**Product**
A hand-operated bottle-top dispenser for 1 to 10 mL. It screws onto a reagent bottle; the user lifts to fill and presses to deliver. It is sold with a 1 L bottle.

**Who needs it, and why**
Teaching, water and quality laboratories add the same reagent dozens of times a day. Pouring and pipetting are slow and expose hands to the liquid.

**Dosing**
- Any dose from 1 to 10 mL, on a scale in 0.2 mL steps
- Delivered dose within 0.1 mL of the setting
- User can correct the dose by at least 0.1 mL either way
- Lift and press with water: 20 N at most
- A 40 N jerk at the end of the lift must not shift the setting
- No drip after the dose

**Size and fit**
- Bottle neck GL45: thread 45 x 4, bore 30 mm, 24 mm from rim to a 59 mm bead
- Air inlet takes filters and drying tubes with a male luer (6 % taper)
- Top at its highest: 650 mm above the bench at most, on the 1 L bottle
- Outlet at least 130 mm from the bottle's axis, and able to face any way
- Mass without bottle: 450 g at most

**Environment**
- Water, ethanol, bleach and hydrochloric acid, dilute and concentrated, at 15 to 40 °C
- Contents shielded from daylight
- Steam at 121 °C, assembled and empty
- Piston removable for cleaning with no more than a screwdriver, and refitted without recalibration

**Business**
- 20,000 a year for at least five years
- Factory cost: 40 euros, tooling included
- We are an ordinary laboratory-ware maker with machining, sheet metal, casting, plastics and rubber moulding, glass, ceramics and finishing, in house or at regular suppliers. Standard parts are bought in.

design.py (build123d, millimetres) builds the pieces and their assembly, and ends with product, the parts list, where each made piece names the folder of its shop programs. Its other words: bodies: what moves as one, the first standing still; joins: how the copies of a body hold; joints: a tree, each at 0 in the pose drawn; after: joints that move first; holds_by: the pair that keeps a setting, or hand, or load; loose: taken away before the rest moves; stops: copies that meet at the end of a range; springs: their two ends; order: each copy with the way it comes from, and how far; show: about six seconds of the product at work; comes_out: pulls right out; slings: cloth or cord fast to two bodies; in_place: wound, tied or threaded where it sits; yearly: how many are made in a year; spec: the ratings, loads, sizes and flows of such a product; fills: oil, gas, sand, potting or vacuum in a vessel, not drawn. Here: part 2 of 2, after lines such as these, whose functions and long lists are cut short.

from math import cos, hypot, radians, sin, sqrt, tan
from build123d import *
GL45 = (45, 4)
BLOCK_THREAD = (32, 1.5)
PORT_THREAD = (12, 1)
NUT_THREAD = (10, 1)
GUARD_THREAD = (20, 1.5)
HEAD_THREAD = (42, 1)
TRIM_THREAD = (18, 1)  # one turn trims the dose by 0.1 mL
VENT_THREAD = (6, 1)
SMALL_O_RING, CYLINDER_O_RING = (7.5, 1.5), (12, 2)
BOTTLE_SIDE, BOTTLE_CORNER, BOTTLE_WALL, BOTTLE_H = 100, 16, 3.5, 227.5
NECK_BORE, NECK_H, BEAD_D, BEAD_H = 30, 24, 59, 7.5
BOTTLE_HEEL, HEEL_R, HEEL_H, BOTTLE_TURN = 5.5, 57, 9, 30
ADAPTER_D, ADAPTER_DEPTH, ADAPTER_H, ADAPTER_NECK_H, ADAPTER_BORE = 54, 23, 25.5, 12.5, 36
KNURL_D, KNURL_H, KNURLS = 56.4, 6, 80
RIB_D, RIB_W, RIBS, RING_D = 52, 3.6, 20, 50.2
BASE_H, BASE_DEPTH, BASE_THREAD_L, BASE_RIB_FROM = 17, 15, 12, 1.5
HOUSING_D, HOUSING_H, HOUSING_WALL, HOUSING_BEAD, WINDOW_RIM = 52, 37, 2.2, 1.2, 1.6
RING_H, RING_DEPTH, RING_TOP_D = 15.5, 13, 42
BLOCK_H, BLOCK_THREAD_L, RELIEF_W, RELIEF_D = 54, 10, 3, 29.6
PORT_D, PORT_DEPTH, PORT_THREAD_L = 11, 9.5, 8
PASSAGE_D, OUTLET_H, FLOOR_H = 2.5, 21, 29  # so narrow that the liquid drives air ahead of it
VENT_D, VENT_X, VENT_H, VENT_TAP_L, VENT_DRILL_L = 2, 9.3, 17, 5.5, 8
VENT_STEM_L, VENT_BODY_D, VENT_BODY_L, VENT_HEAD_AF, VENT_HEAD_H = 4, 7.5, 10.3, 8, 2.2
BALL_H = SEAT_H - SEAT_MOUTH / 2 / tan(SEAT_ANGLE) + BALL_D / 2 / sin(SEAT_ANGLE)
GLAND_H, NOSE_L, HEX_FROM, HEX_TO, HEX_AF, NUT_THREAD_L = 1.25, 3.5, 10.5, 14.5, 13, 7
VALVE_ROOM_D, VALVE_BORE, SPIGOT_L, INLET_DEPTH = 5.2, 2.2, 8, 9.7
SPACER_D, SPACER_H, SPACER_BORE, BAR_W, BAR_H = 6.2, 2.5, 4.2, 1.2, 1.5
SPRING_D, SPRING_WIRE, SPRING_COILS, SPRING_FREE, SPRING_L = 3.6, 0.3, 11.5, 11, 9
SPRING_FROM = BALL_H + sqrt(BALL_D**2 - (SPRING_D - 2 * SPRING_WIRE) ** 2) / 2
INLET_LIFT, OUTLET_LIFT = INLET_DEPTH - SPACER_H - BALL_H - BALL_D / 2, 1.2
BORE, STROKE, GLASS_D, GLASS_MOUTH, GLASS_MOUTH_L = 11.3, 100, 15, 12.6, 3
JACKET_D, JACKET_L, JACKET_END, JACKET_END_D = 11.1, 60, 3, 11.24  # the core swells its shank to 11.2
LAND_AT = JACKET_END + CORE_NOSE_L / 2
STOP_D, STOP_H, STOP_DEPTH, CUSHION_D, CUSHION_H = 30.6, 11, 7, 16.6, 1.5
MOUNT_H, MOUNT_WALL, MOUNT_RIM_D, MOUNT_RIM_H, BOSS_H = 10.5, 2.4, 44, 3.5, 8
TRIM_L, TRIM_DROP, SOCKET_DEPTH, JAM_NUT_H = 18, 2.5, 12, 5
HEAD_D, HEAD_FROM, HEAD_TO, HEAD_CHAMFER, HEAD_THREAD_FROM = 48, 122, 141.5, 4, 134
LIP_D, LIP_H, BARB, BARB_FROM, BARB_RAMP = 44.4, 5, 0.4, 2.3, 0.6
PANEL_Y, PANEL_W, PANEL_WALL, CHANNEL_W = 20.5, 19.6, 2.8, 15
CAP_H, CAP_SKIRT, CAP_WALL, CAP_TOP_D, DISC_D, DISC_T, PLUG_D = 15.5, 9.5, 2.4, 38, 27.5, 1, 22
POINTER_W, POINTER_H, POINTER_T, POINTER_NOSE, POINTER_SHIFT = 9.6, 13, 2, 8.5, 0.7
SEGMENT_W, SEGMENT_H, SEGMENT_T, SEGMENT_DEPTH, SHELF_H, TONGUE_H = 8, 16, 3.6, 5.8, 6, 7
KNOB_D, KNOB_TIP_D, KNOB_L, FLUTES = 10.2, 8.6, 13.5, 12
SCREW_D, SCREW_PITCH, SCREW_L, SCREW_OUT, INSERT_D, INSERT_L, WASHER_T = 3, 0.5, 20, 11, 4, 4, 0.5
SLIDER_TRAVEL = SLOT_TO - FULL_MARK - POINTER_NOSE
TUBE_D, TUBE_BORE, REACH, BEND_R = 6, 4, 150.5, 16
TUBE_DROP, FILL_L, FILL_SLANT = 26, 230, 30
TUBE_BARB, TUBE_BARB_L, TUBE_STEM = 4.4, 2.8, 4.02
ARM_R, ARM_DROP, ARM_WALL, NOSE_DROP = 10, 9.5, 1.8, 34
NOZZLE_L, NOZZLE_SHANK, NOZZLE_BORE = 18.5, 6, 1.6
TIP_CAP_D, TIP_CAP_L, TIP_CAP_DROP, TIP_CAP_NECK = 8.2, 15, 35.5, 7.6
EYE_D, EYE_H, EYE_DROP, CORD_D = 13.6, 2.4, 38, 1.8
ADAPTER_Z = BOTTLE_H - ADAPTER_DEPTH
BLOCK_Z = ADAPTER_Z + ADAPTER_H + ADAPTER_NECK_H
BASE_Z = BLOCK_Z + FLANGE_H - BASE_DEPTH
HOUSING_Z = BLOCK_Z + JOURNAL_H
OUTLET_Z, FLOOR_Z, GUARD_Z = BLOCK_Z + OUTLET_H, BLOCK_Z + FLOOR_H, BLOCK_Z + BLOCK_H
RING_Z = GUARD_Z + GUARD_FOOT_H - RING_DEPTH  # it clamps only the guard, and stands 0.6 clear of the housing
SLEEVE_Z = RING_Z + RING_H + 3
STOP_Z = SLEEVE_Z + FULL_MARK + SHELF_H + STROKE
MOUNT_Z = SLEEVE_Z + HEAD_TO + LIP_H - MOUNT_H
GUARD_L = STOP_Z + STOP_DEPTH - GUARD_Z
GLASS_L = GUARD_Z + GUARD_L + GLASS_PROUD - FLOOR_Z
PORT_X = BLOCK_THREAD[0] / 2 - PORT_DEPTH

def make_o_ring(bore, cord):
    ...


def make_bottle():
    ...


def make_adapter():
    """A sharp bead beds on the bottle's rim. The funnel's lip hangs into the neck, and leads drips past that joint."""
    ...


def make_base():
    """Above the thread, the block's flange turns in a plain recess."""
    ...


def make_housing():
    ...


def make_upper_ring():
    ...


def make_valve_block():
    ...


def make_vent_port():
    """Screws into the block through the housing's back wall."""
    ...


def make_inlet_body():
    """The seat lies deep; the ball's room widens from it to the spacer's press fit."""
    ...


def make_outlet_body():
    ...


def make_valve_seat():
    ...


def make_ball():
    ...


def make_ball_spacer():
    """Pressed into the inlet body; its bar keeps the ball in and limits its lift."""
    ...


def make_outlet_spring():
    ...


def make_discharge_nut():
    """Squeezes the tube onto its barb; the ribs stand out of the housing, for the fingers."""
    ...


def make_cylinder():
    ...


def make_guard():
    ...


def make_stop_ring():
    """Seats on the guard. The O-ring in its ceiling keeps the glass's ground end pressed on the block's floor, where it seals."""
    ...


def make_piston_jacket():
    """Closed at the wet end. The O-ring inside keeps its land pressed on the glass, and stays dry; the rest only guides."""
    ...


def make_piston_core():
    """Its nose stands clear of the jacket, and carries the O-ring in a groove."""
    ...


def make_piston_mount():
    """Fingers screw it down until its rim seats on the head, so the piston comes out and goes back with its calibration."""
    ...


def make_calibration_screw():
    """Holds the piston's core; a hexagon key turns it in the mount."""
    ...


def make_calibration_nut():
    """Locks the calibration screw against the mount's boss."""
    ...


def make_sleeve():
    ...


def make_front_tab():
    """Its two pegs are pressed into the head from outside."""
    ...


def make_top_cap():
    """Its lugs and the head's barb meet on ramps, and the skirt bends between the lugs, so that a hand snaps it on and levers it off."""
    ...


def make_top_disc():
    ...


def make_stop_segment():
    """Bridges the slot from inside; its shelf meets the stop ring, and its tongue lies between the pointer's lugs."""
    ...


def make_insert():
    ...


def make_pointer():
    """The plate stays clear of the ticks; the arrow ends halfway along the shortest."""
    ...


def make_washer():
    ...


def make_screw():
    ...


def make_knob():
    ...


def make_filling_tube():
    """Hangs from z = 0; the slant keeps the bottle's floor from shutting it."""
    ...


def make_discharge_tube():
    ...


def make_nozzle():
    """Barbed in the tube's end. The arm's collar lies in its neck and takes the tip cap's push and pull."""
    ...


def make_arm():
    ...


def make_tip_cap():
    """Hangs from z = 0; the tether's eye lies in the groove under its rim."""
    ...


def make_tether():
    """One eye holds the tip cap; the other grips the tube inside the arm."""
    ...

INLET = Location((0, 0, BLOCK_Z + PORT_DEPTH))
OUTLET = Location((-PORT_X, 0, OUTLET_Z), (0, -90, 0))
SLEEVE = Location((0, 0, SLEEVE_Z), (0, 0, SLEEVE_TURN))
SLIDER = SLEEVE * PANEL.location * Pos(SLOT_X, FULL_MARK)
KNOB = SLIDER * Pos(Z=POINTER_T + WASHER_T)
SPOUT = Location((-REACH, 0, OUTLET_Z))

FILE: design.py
if __name__ == "__main__":
    seat, ball, o_ring = make_valve_seat(), make_ball(), make_o_ring(*SMALL_O_RING)
    assembly = Compound(children=[
        Rot(Z=BOTTLE_TURN) * make_bottle(),  # Bottle-1
        Pos(Z=ADAPTER_Z) * make_adapter(),  # Adapter-1
        Pos(Z=BASE_Z) * make_base(),  # Base-1
        Pos(Z=BLOCK_Z) * make_valve_block(),  # Valve block-1
        Pos(Z=HOUSING_Z) * make_housing(),  # Housing-1
        Pos(Z=RING_Z) * make_upper_ring(),  # Upper ring-1
        INLET * Rot(X=180) * make_inlet_body(),  # Inlet body-1
        INLET * Pos(Z=-INLET_DEPTH) * seat,  # Valve seat-1
        INLET * Pos(Z=BALL_H - INLET_DEPTH) * ball,  # Valve ball-1
        INLET * Pos(Z=-SPACER_H) * make_ball_spacer(),  # Ball spacer-1
        INLET * Pos(Z=-GLAND_H / 2) * o_ring,  # Valve O-ring-1
        INLET * Pos(Z=-HEX_TO) * make_filling_tube(),  # Filling tube-1
        OUTLET * make_outlet_body(),  # Outlet body-1
        OUTLET * seat,  # Valve seat-2
        OUTLET * Pos(Z=BALL_H) * ball,  # Valve ball-2
        OUTLET * Pos(Z=SPRING_FROM) * make_outlet_spring(),  # Outlet spring-1
        OUTLET * Pos(Z=GLAND_H / 2) * o_ring,  # Valve O-ring-2
        OUTLET * Pos(Z=HEX_TO) * make_discharge_nut(),  # Discharge nut-1
        Location((BLOCK_THREAD[0] / 2, 0, BLOCK_Z + VENT_H), (0, 90, 0)) * make_vent_port(),  # Vent port-1
        Pos(Z=OUTLET_Z) * make_discharge_tube(),  # Discharge tube-1
        Pos(Z=OUTLET_Z) * make_arm(),  # Arm-1
        SPOUT * Pos(Z=-TUBE_DROP) * make_nozzle(),  # Nozzle-1
        SPOUT * Pos(Z=-TIP_CAP_DROP) * make_tip_cap(),  # Tip cap-1
        SPOUT * Pos(Z=-EYE_DROP) * make_tether(),  # Tether-1
        Pos(Z=FLOOR_Z) * make_cylinder(),  # Cylinder-1
        Pos(Z=FLOOR_Z + GLASS_L + CUSHION_H / 2) * make_o_ring(*CYLINDER_O_RING),  # Cylinder O-ring-1
        Pos(Z=GUARD_Z) * make_guard(),  # Guard-1
        Pos(Z=STOP_Z) * make_stop_ring(),  # Stop ring-1
        Pos(Z=FLOOR_Z) * make_piston_jacket(),  # Piston jacket-1
        Pos(Z=FLOOR_Z + JACKET_END) * make_piston_core(),  # Piston core-1
        Pos(Z=FLOOR_Z + LAND_AT) * o_ring,  # Piston O-ring-1
        Pos(Z=MOUNT_Z) * make_piston_mount(),  # Piston mount-1
        Pos(Z=MOUNT_Z - TRIM_DROP) * make_calibration_screw(),  # Calibration screw-1
        Pos(Z=MOUNT_Z + BOSS_H) * make_calibration_nut(),  # Calibration nut-1
        SLEEVE * make_sleeve(),  # Sleeve-1
        SLEEVE * Pos(Z=HEAD_FROM) * make_front_tab(),  # Front tab-1
        SLEEVE * Pos(Z=HEAD_TO) * make_top_cap(),  # Top cap-1
        SLEEVE * Pos(Z=HEAD_TO + CAP_H - DISC_T) * make_top_disc(),  # Top disc-1
        SLIDER * Pos(Z=-PANEL_WALL) * make_stop_segment(),  # Stop segment-1
        SLIDER * Pos(Z=INSERT_L - PANEL_WALL - SEGMENT_DEPTH) * make_insert(),  # Insert-1
        SLIDER * make_pointer(),  # Pointer-1
        SLIDER * Pos(Z=POINTER_T) * make_washer(),  # Washer-1
        KNOB * make_knob(),  # Knob-1
        KNOB * Pos(Z=SCREW_L - SCREW_OUT) * make_screw(),  # Screw-1
    ])


def thread(size, male, start, end):
    return {"male": male, "d": size[0], "pitch": size[1], "from": [0, 0, start], "to": [0, 0, end]}


def made(name, material, finish, *threads, **words):
    piece = {"folder": name.lower().replace(" ", "_"), "material": material, "finish": finish, **words}
    return name, {**piece, "threads": list(threads)} if threads else piece


def put(copy, way, travel):
    return {"put": [copy], "from": list(way), "travel": travel}


def group(name, first, *steps):
    return {"group": name, "steps": [{"put": [first]}, *steps]}


def act(name, joint, grip, at, hold, by, *curve):
    return {"act": name, "joint": joint, "from": curve[0][0], "to": curve[-1][0], "grip": grip, "at": at, "hold": hold, "by": by, "curve": curve, "source": "worked"}


def on_slider(out):
    return list((SLIDER * Pos(Z=out)).position)


PALE, DARK, NATURAL = "#dcdcd8 plastic", "#272c3b plastic", "#f0efe8 plastic"
ABOVE, BELOW, FRONT, BACK = (0, 0, 1), (0, 0, -1), (-1, 0, 0), (1, 0, 0)
SCALE = Plane(SLIDER)
KNOB_SLACK, KNOB_TURNS, BASE_TURNS, ADAPTER_TURNS, CAP_PULL = 180, 8, 3, 3.8, TUBE_DROP + NOZZLE_L - TIP_CAP_DROP
TIP_GRIP = [-REACH, -TIP_CAP_D / 2, OUTLET_Z - TIP_CAP_DROP - 0.6 * TIP_CAP_L]
KNOB_GRIP = list((SLIDER * Pos(KNOB_TIP_D / 2, 0, KNOB_L - 1)).position)
HEAD_GRIP = [HEAD_D / 2, 0, SLEEVE_Z + (HEAD_FROM + HEAD_TO) / 2]

product = {
    "name": "Bottle-top dispenser 1-10 mL",
    "yearly": 20000,
    "pieces": dict([
        made("Bottle", "amber glass", "#4a1c0e glass", thread(GL45, True, BOTTLE_H - NECK_H + 4, BOTTLE_H - 1)),
        made("Adapter", "PP", PALE, thread(GL45, False, KNURL_H + 2, ADAPTER_DEPTH), thread(GL45, True, ADAPTER_H, ADAPTER_H + ADAPTER_NECK_H)),
        made("Base", "PP", DARK, thread(GL45, False, 0, BASE_THREAD_L)),
        made("Valve block", "PTFE", "white plastic", thread(BLOCK_THREAD, True, BLOCK_H - BLOCK_THREAD_L, BLOCK_H), thread(PORT_THREAD, False, 0, PORT_THREAD_L),
             {**thread(PORT_THREAD, False, 0, 0), "from": [-PORT_X - PORT_DEPTH, 0, OUTLET_H], "to": [PORT_THREAD_L - PORT_X - PORT_DEPTH, 0, OUTLET_H]},
             {**thread(VENT_THREAD, False, 0, 0), "from": [BLOCK_THREAD[0] / 2, 0, VENT_H], "to": [BLOCK_THREAD[0] / 2 - VENT_TAP_L, 0, VENT_H]}),
        made("Vent port", "PP", DARK, thread(VENT_THREAD, True, -VENT_STEM_L, 0)),
        made("Housing", "PP", DARK),
        made("Upper ring", "PP", DARK, thread(BLOCK_THREAD, False, 0.5, RING_DEPTH)),
        made("Inlet body", "ETFE", NATURAL, thread(PORT_THREAD, True, NOSE_L, HEX_FROM)),
        made("Outlet body", "ETFE", NATURAL, thread(PORT_THREAD, True, NOSE_L, HEX_FROM), thread(NUT_THREAD, True, HEX_TO, HEX_TO + NUT_THREAD_L)),
        made("Valve seat", "ceramic Al2O3", "white ceramic"),
        made("Ball spacer", "ETFE", NATURAL),
        made("Filling tube", "FEP", "clear", flexible=True),
        made("Discharge tube", "FEP", "clear", flexible=True),
        made("Discharge nut", "PP", NATURAL, thread(NUT_THREAD, False, 0, NUT_THREAD_L + 0.6)),
        made("Nozzle", "ETFE", NATURAL),
        made("Arm", "PP", PALE),
        made("Tip cap", "PP", DARK),
        made("Tether", "silicone", DARK),
        made("Cylinder", "borosilicate glass 3.3", "clear"),
        made("Guard", "PP-GF30", "#2b2b2e plastic", thread(GUARD_THREAD, True, GUARD_L - STOP_DEPTH - 2, GUARD_L - 0.8)),
        made("Stop ring", "PP", DARK, thread(GUARD_THREAD, False, 0, STOP_DEPTH)),
        made("Piston jacket", "PTFE", "white plastic"),
        made("Piston core", "stainless steel 316", "stainless steel"),
        made("Piston mount", "PP", DARK, thread(HEAD_THREAD, True, 0, MOUNT_H), thread(TRIM_THREAD, False, 0, BOSS_H)),
        made("Calibration screw", "PP", DARK, thread(TRIM_THREAD, True, 0, TRIM_L)),
        made("Calibration nut", "PP", DARK, thread(TRIM_THREAD, False, 0, JAM_NUT_H)),
        made("Sleeve", "PP", PALE, thread(HEAD_THREAD, False, HEAD_THREAD_FROM, HEAD_TO + LIP_H)),
        made("Front tab", "PP", DARK),
        made("Top cap", "PP", PALE),
        made("Top disc", "PP", "#4a505a plastic"),
        made("Stop segment", "PP-GF30", "black plastic"),
        made("Pointer", "PP", "#d8402a plastic"),
        made("Knob", "PP", DARK),
        ("Valve ball", {"bought": "alumina ball 4.76 mm (3/16 inch), grade 10", "material": "ceramic Al2O3", "finish": "white ceramic", "grams": 0.22}),
        # Bare platinum-iridium, which only looks like steel
        ("Outlet spring", {"bought": "platinum-iridium 90/10 spring, 3.6 mm across, 0.3 mm wire, 11.5 working coils, 11 mm free length",
                           "material": "platinum-iridium", "finish": "stainless steel", "grams": 0.21}),
        ("Valve O-ring", {"bought": "O-ring 7.5 x 1.5, FKM sealed in an FEP jacket", "material": "rubber FKM", "finish": "black rubber", "grams": 0.1}),
        ("Piston O-ring", {"bought": "ORING 7.5x1.5", "material": "rubber FKM"}),
        ("Cylinder O-ring", {"bought": "ORING 12x2", "material": "rubber FKM"}),
        ("Insert", {"bought": "INSERT M3x4"}),
        ("Washer", {"bought": "ISO7089 M3", "material": "stainless steel 316"}),
        ("Screw", {"bought": "ISO4017 M3x20", "material": "stainless steel 316"}),
    ]),
    "bodies": {
        "bottle": ["Bottle-1"],
        "adapter": ["Adapter-1"],
        "base": ["Base-1"],
        "pump": ["Valve block-1", "Housing-1", "Upper ring-1", "Inlet body-1", "Valve seat-1", "Ball spacer-1", "Filling tube-1", "Outlet body-1", "Valve seat-2",
                 "Outlet spring-1", "Discharge nut-1", "Discharge tube-1", "Nozzle-1", "Arm-1", "Tether-1", "Cylinder-1", "Guard-1", "Stop ring-1",
                 "Valve O-ring-1", "Valve O-ring-2", "Cylinder O-ring-1", "Vent port-1"],
        "inlet ball": ["Valve ball-1"],
        "outlet ball": ["Valve ball-2"],
        "tip cap": ["Tip cap-1"],
        # The calibration screw turns 1.5 turns each way in the mount; here the nut keeps it locked
        "plunger": ["Sleeve-1", "Piston jacket-1", "Piston O-ring-1", "Piston core-1", "Piston mount-1", "Calibration screw-1", "Calibration nut-1", "Front tab-1",
                    "Top cap-1", "Top disc-1"],
        "slider": ["Stop segment-1", "Insert-1", "Pointer-1", "Washer-1"],
        "knob": ["Knob-1", "Screw-1"],
    },
    "joins": [
        ["Cylinder-1", "Valve block-1", "press"], ["Housing-1", "Valve block-1", "press"],
        ["Valve seat-1", "Inlet body-1", "press"], ["Ball spacer-1", "Inlet body-1", "press"], ["Valve seat-2", "Outlet body-1", "press"],
        ["Filling tube-1", "Inlet body-1", "press"], ["Discharge tube-1", "Outlet body-1", "press"], ["Nozzle-1", "Discharge tube-1", "press"],
        ["Discharge nut-1", "Discharge tube-1", "press"],  # a compression nut, drawn on by its thread
        ["Arm-1", "Housing-1", "snap"], ["Arm-1", "Nozzle-1", "snap"], ["Tether-1", "Discharge tube-1", "press"],
        ["Piston jacket-1", "Piston core-1", "press"], ["Piston core-1", "Calibration screw-1", "press"],
        ["Top cap-1", "Sleeve-1", "snap"], ["Top disc-1", "Top cap-1", "snap"], ["Front tab-1", "Sleeve-1", "press"],
        ["Insert-1", "Stop segment-1", "press"],  # knurled and melted in
        ["Knob-1", "Screw-1", "overmould"],
    ],
    "joints": [
        {"name": "adapt", "type": "screw", "on": "bottle", "moves": "adapter", "at": [0, 0, ADAPTER_Z], "axis": ABOVE, "pitch": GL45[1],
         "range": [0, 360 * ADAPTER_TURNS], "comes_out": True},
        {"name": "mount", "type": "screw", "on": "adapter", "moves": "base", "at": [0, 0, BASE_Z], "axis": ABOVE, "pitch": GL45[1], "range": [0, 360 * BASE_TURNS],
         "comes_out": True},
        {"name": "aim", "type": "hinge", "on": "base", "moves": "pump", "at": [0, 0, BLOCK_Z], "axis": ABOVE, "after": {"mount": 20},
         "holds_by": ["Valve block-1", "Base-1"]},
        {"name": "stroke", "type": "turn-slide", "on": "pump", "moves": "plunger", "at": [0, 0, FLOOR_Z], "axis": ABOVE, "range": [0, STROKE],
         "holds_by": ["Piston jacket-1", "Cylinder-1"]},
        {"name": "volume", "type": "slide", "on": "plunger", "moves": "slider", "at": on_slider(0), "axis": list(SCALE.y_dir), "range": [0, SLIDER_TRAVEL],
         "after": {"lock": KNOB_SLACK}, "holds_by": ["Pointer-1", "Sleeve-1"]},
        {"name": "lock", "type": "screw", "on": "slider", "moves": "knob", "at": on_slider(0), "axis": list(SCALE.z_dir), "pitch": SCREW_PITCH,
         "range": [0, 360 * KNOB_TURNS], "comes_out": True},
        {"name": "inlet", "type": "slide", "on": "pump", "moves": "inlet ball", "at": list(INLET.position), "axis": ABOVE, "range": [0, INLET_LIFT], "holds_by": "load"},
        {"name": "outlet", "type": "slide", "on": "pump", "moves": "outlet ball", "at": list(OUTLET.position), "axis": FRONT, "range": [0, OUTLET_LIFT],
         "holds_by": "load"},
        {"name": "uncap", "type": "slide", "on": "pump", "moves": "tip cap", "at": [-REACH, 0, OUTLET_Z - TIP_CAP_DROP], "axis": BELOW, "range": [0, CAP_PULL],
         "loose": True, "holds_by": ["Tip cap-1", "Nozzle-1"]},
    ],
    "stops": [
        {"joint": "adapt", "at": 0, "between": ["Adapter-1", "Bottle-1"]},
        {"joint": "mount", "at": 0, "between": ["Valve block-1", "Adapter-1"]},
        {"joint": "stroke.slide", "at": 0, "between": ["Piston jacket-1", "Valve block-1"]},
        {"joint": "stroke.slide", "at": STROKE, "between": ["Stop segment-1", "Stop ring-1"]},
        {"joint": "volume", "at": 0, "between": ["Pointer-1", "Sleeve-1"]},
        {"joint": "volume", "at": SLIDER_TRAVEL, "between": ["Pointer-1", "Sleeve-1"]},
        {"joint": "lock", "at": 0, "between": ["Knob-1", "Washer-1"]},
        {"joint": "inlet", "at": 0, "between": ["Valve ball-1", "Valve seat-1"]},
        {"joint": "inlet", "at": INLET_LIFT, "between": ["Valve ball-1", "Ball spacer-1"]},
        {"joint": "outlet", "at": 0, "between": ["Valve ball-2", "Valve seat-2"]},
    ],
    "springs": [{"copy": "Outlet spring-1", "from": ["outlet ball", [-PORT_X - SPRING_FROM, 0, OUTLET_Z]], "to": ["pump", [-PORT_X - SPRING_FROM - SPRING_L, 0, OUTLET_Z]]}],
    "slings": [["Tether-1", "pump", "tip cap"]],
    "order": [
        {"put": ["Bottle-1"]},
        put("Adapter-1", ABOVE, 30),
        group("inlet valve", "Inlet body-1", put("Valve seat-1", ABOVE, 15), put("Valve ball-1", ABOVE, 15), put("Ball spacer-1", ABOVE, 10),
              put("Valve O-ring-1", ABOVE, 10)),
        group("outlet valve", "Outlet body-1", put("Outlet spring-1", BACK, 20), put("Valve ball-2", BACK, 10), put("Valve seat-2", BACK, 10),
              put("Valve O-ring-2", BACK, 10)),
        group("knob", "Screw-1", put("Knob-1", SCALE.z_dir, 15)),  # they leave the mould as one
        group("segment", "Stop segment-1", put("Insert-1", -SCALE.z_dir, 10)),
        group("sleeve", "Sleeve-1", put("Front tab-1", SLEEVE.y_axis.direction * -1, 10),
              {"put": ["@segment"], "path": [list(SCALE.z_dir * -5), [0, 0, HEAD_TO]]}, put("Pointer-1", SCALE.z_dir, 10), put("Washer-1", SCALE.z_dir, 5),
              put("@knob", SCALE.z_dir, 15)),
        group("piston", "Piston core-1", put("Piston O-ring-1", BELOW, 10), put("Piston jacket-1", BELOW, JACKET_L), put("Calibration screw-1", ABOVE, 20),
              put("Piston mount-1", ABOVE, 20), put("Calibration nut-1", ABOVE, 15)),
        group("cap", "Top cap-1", put("Top disc-1", ABOVE, 10)),
        group("spout", "Discharge tube-1", put("Nozzle-1", BELOW, 10), {"put": ["Tether-1"], "in_place": "threaded"}, put("Discharge nut-1", BACK, 20)),
        group("pump", "Valve block-1", put("@inlet valve", BELOW, 15), put("Base-1", ABOVE, 70), put("Housing-1", ABOVE, 55),
              put("@outlet valve", FRONT, 25), put("Vent port-1", BACK, 20), put("Cylinder-1", ABOVE, 30), put("Guard-1", ABOVE, 140),
              put("Upper ring-1", ABOVE, 150), put("@sleeve", ABOVE, 135), put("Cylinder O-ring-1", ABOVE, 30), put("Stop ring-1", ABOVE, 35),
              put("@piston", ABOVE, 185), put("@cap", ABOVE, 10), put("@spout", FRONT, 25), put("Arm-1", FRONT, 145),
              put("Tip cap-1", BELOW, 15), put("Filling tube-1", BELOW, 15)),
        put("@pump", ABOVE, 245),
    ],
    "show": [
        {"move": {"uncap": CAP_PULL}, "seconds": 0.5},
        {"move": {"stroke.slide": STROKE, "inlet": INLET_LIFT}, "seconds": 1.3},
        {"move": {"inlet": 0, "outlet": OUTLET_LIFT}, "seconds": 0.1},
        {"move": {"stroke.slide": 0}, "seconds": 1.3},
        {"move": {"outlet": 0, "lock": KNOB_SLACK}, "seconds": 0.4},
        {"move": {"volume": STROKE / 2}, "seconds": 0.7},
        {"move": {"lock": 0}, "seconds": 0.4},
        {"move": {"stroke.slide": STROKE / 2, "inlet": INLET_LIFT}, "seconds": 0.7},
        {"move": {"inlet": 0, "outlet": OUTLET_LIFT}, "seconds": 0.1},
        {"move": {"stroke.slide": 0}, "seconds": 0.7},
    ],
    "fills": [{"in": "Bottle-1", "of": "water", "litres": 0.6}],
    "spec": {
        "mates": [["Bottle-1", "GL45 neck"], ["Adapter-1", "GL45 cap"], ["Vent port-1", "luer female"]],
        "wetted": ["Bottle-1", "Filling tube-1", "Inlet body-1", "Valve seat-1", "Valve ball-1", "Ball spacer-1", "Valve block-1", "Cylinder-1", "Piston jacket-1",
                   "Valve seat-2", "Valve ball-2", "Outlet spring-1", "Outlet body-1", "Discharge tube-1", "Nozzle-1", "Tip cap-1", "Valve O-ring-1", "Valve O-ring-2"],
        "meets": ["water", "ethanol", "bleach", "hydrochloric acid", "autoclave"],
        "range_c": [15, 121],  # it pumps up to 40 C, and bears 121 C only empty, in the autoclave
        "bar": 2,
        "size": [None, None, SLEEVE_Z + HEAD_TO + CAP_H],
        "loads": [{"on": "Top cap-1", "newtons": 20, "way": BELOW}, {"in": "Cylinder-1", "bar": 2}],
        "flows": [{"of": "water", "bar": 2, "in": [0, 0, INLET.position.Z - HEX_TO - FILL_L + TUBE_D], "out": [-REACH, 0, OUTLET_Z - TUBE_DROP - NOZZLE_L + 3],
                   "open": {"inlet": INLET_LIFT, "outlet": OUTLET_LIFT, "uncap": CAP_PULL}, "shut": {"inlet": 0, "outlet": 0}, "bore": 1}],
        "acts": [
            {"act": "hose on barb", "mate": "filling tube", "grip": "Filling tube-1", "at": [TUBE_D / 2, 0, ADAPTER_Z], "hold": "Housing-1",
             "by": [["Filling tube-1", "Inlet body-1"]], "curve": [[0, 0], [TUBE_BARB_L, 30], [SPIGOT_L, 40]], "source": "worked"},
            act("screw cap", "adapt", "Adapter-1", [KNURL_D / 2, 0, ADAPTER_Z + KNURL_H / 2], "Bottle-1", [["Adapter-1", "Bottle-1"]],
                [360 * ADAPTER_TURNS, 30], [25, 40], [0, 2000]),
            act("screw cap", "mount", "Base-1", [RIB_D / 2, 0, BASE_Z + BASE_H / 2], "Bottle-1", [["Base-1", "Adapter-1"], ["Valve block-1", "Adapter-1"]],
                [360 * BASE_TURNS, 30], [20, 40], [0, 1500]),
            act("aim the spout", "aim", "Arm-1", [-HOUSING_D, -ARM_R, OUTLET_Z], "Base-1", [["Valve block-1", "Base-1"]], [0, 0.3], [5, 0.25], [90, 0.25]),
            act("push cap off", "uncap", "Tip cap-1", TIP_GRIP, "Arm-1", [["Tip cap-1", "Nozzle-1"]], [0, 12], [0.3, 0.1], [CAP_PULL, 0.1]),
            act("free the knob", "lock", "Knob-1", KNOB_GRIP, "Sleeve-1", [["Knob-1", "Washer-1"]], [0, 70], [30, 3], [KNOB_SLACK, 2]),
            act("slide the pointer", "volume", "Knob-1", KNOB_GRIP, "Sleeve-1", [["Pointer-1", "Sleeve-1"]], [0, 0.3], [0.9 * STROKE, 0.3]),
            act("lock the knob", "lock", "Knob-1", KNOB_GRIP, "Sleeve-1", [["Knob-1", "Washer-1"]], [KNOB_SLACK, 2], [30, 3], [0, 100]),
            act("lift to fill", "stroke.slide", "Sleeve-1", HEAD_GRIP, "Bottle-1", [["Piston jacket-1", "Cylinder-1"], "suction"], [0, 11], [3, 9], [STROKE - 1, 9],
                [STROKE, 15]),
            act("press to deliver", "stroke.slide", "Top cap-1", [0, HEAD_D / 3, SLEEVE_Z + HEAD_TO + CAP_H], "Bottle-1",
                [["Piston jacket-1", "Cylinder-1"], "back pressure"], [STROKE, 13.5], [STROKE - 3, 11.5], [1, 11.5], [0, 18]),
            act("push cap on", "uncap", "Tip cap-1", TIP_GRIP, "Arm-1", [["Tip cap-1", "Nozzle-1"]], [CAP_PULL, 0.1], [0.3, 0.1], [0, 18]),
            {"act": "lift", "mate": "bench", "grip": "Adapter-1", "at": [ADAPTER_D / 2, 0, BOTTLE_H - ADAPTER_DEPTH / 3], "hold": "Bottle-1", "by": ["weight"],
             "curve": [[0, 16], [50, 16]], "source": "worked"},
        ],
    },
}
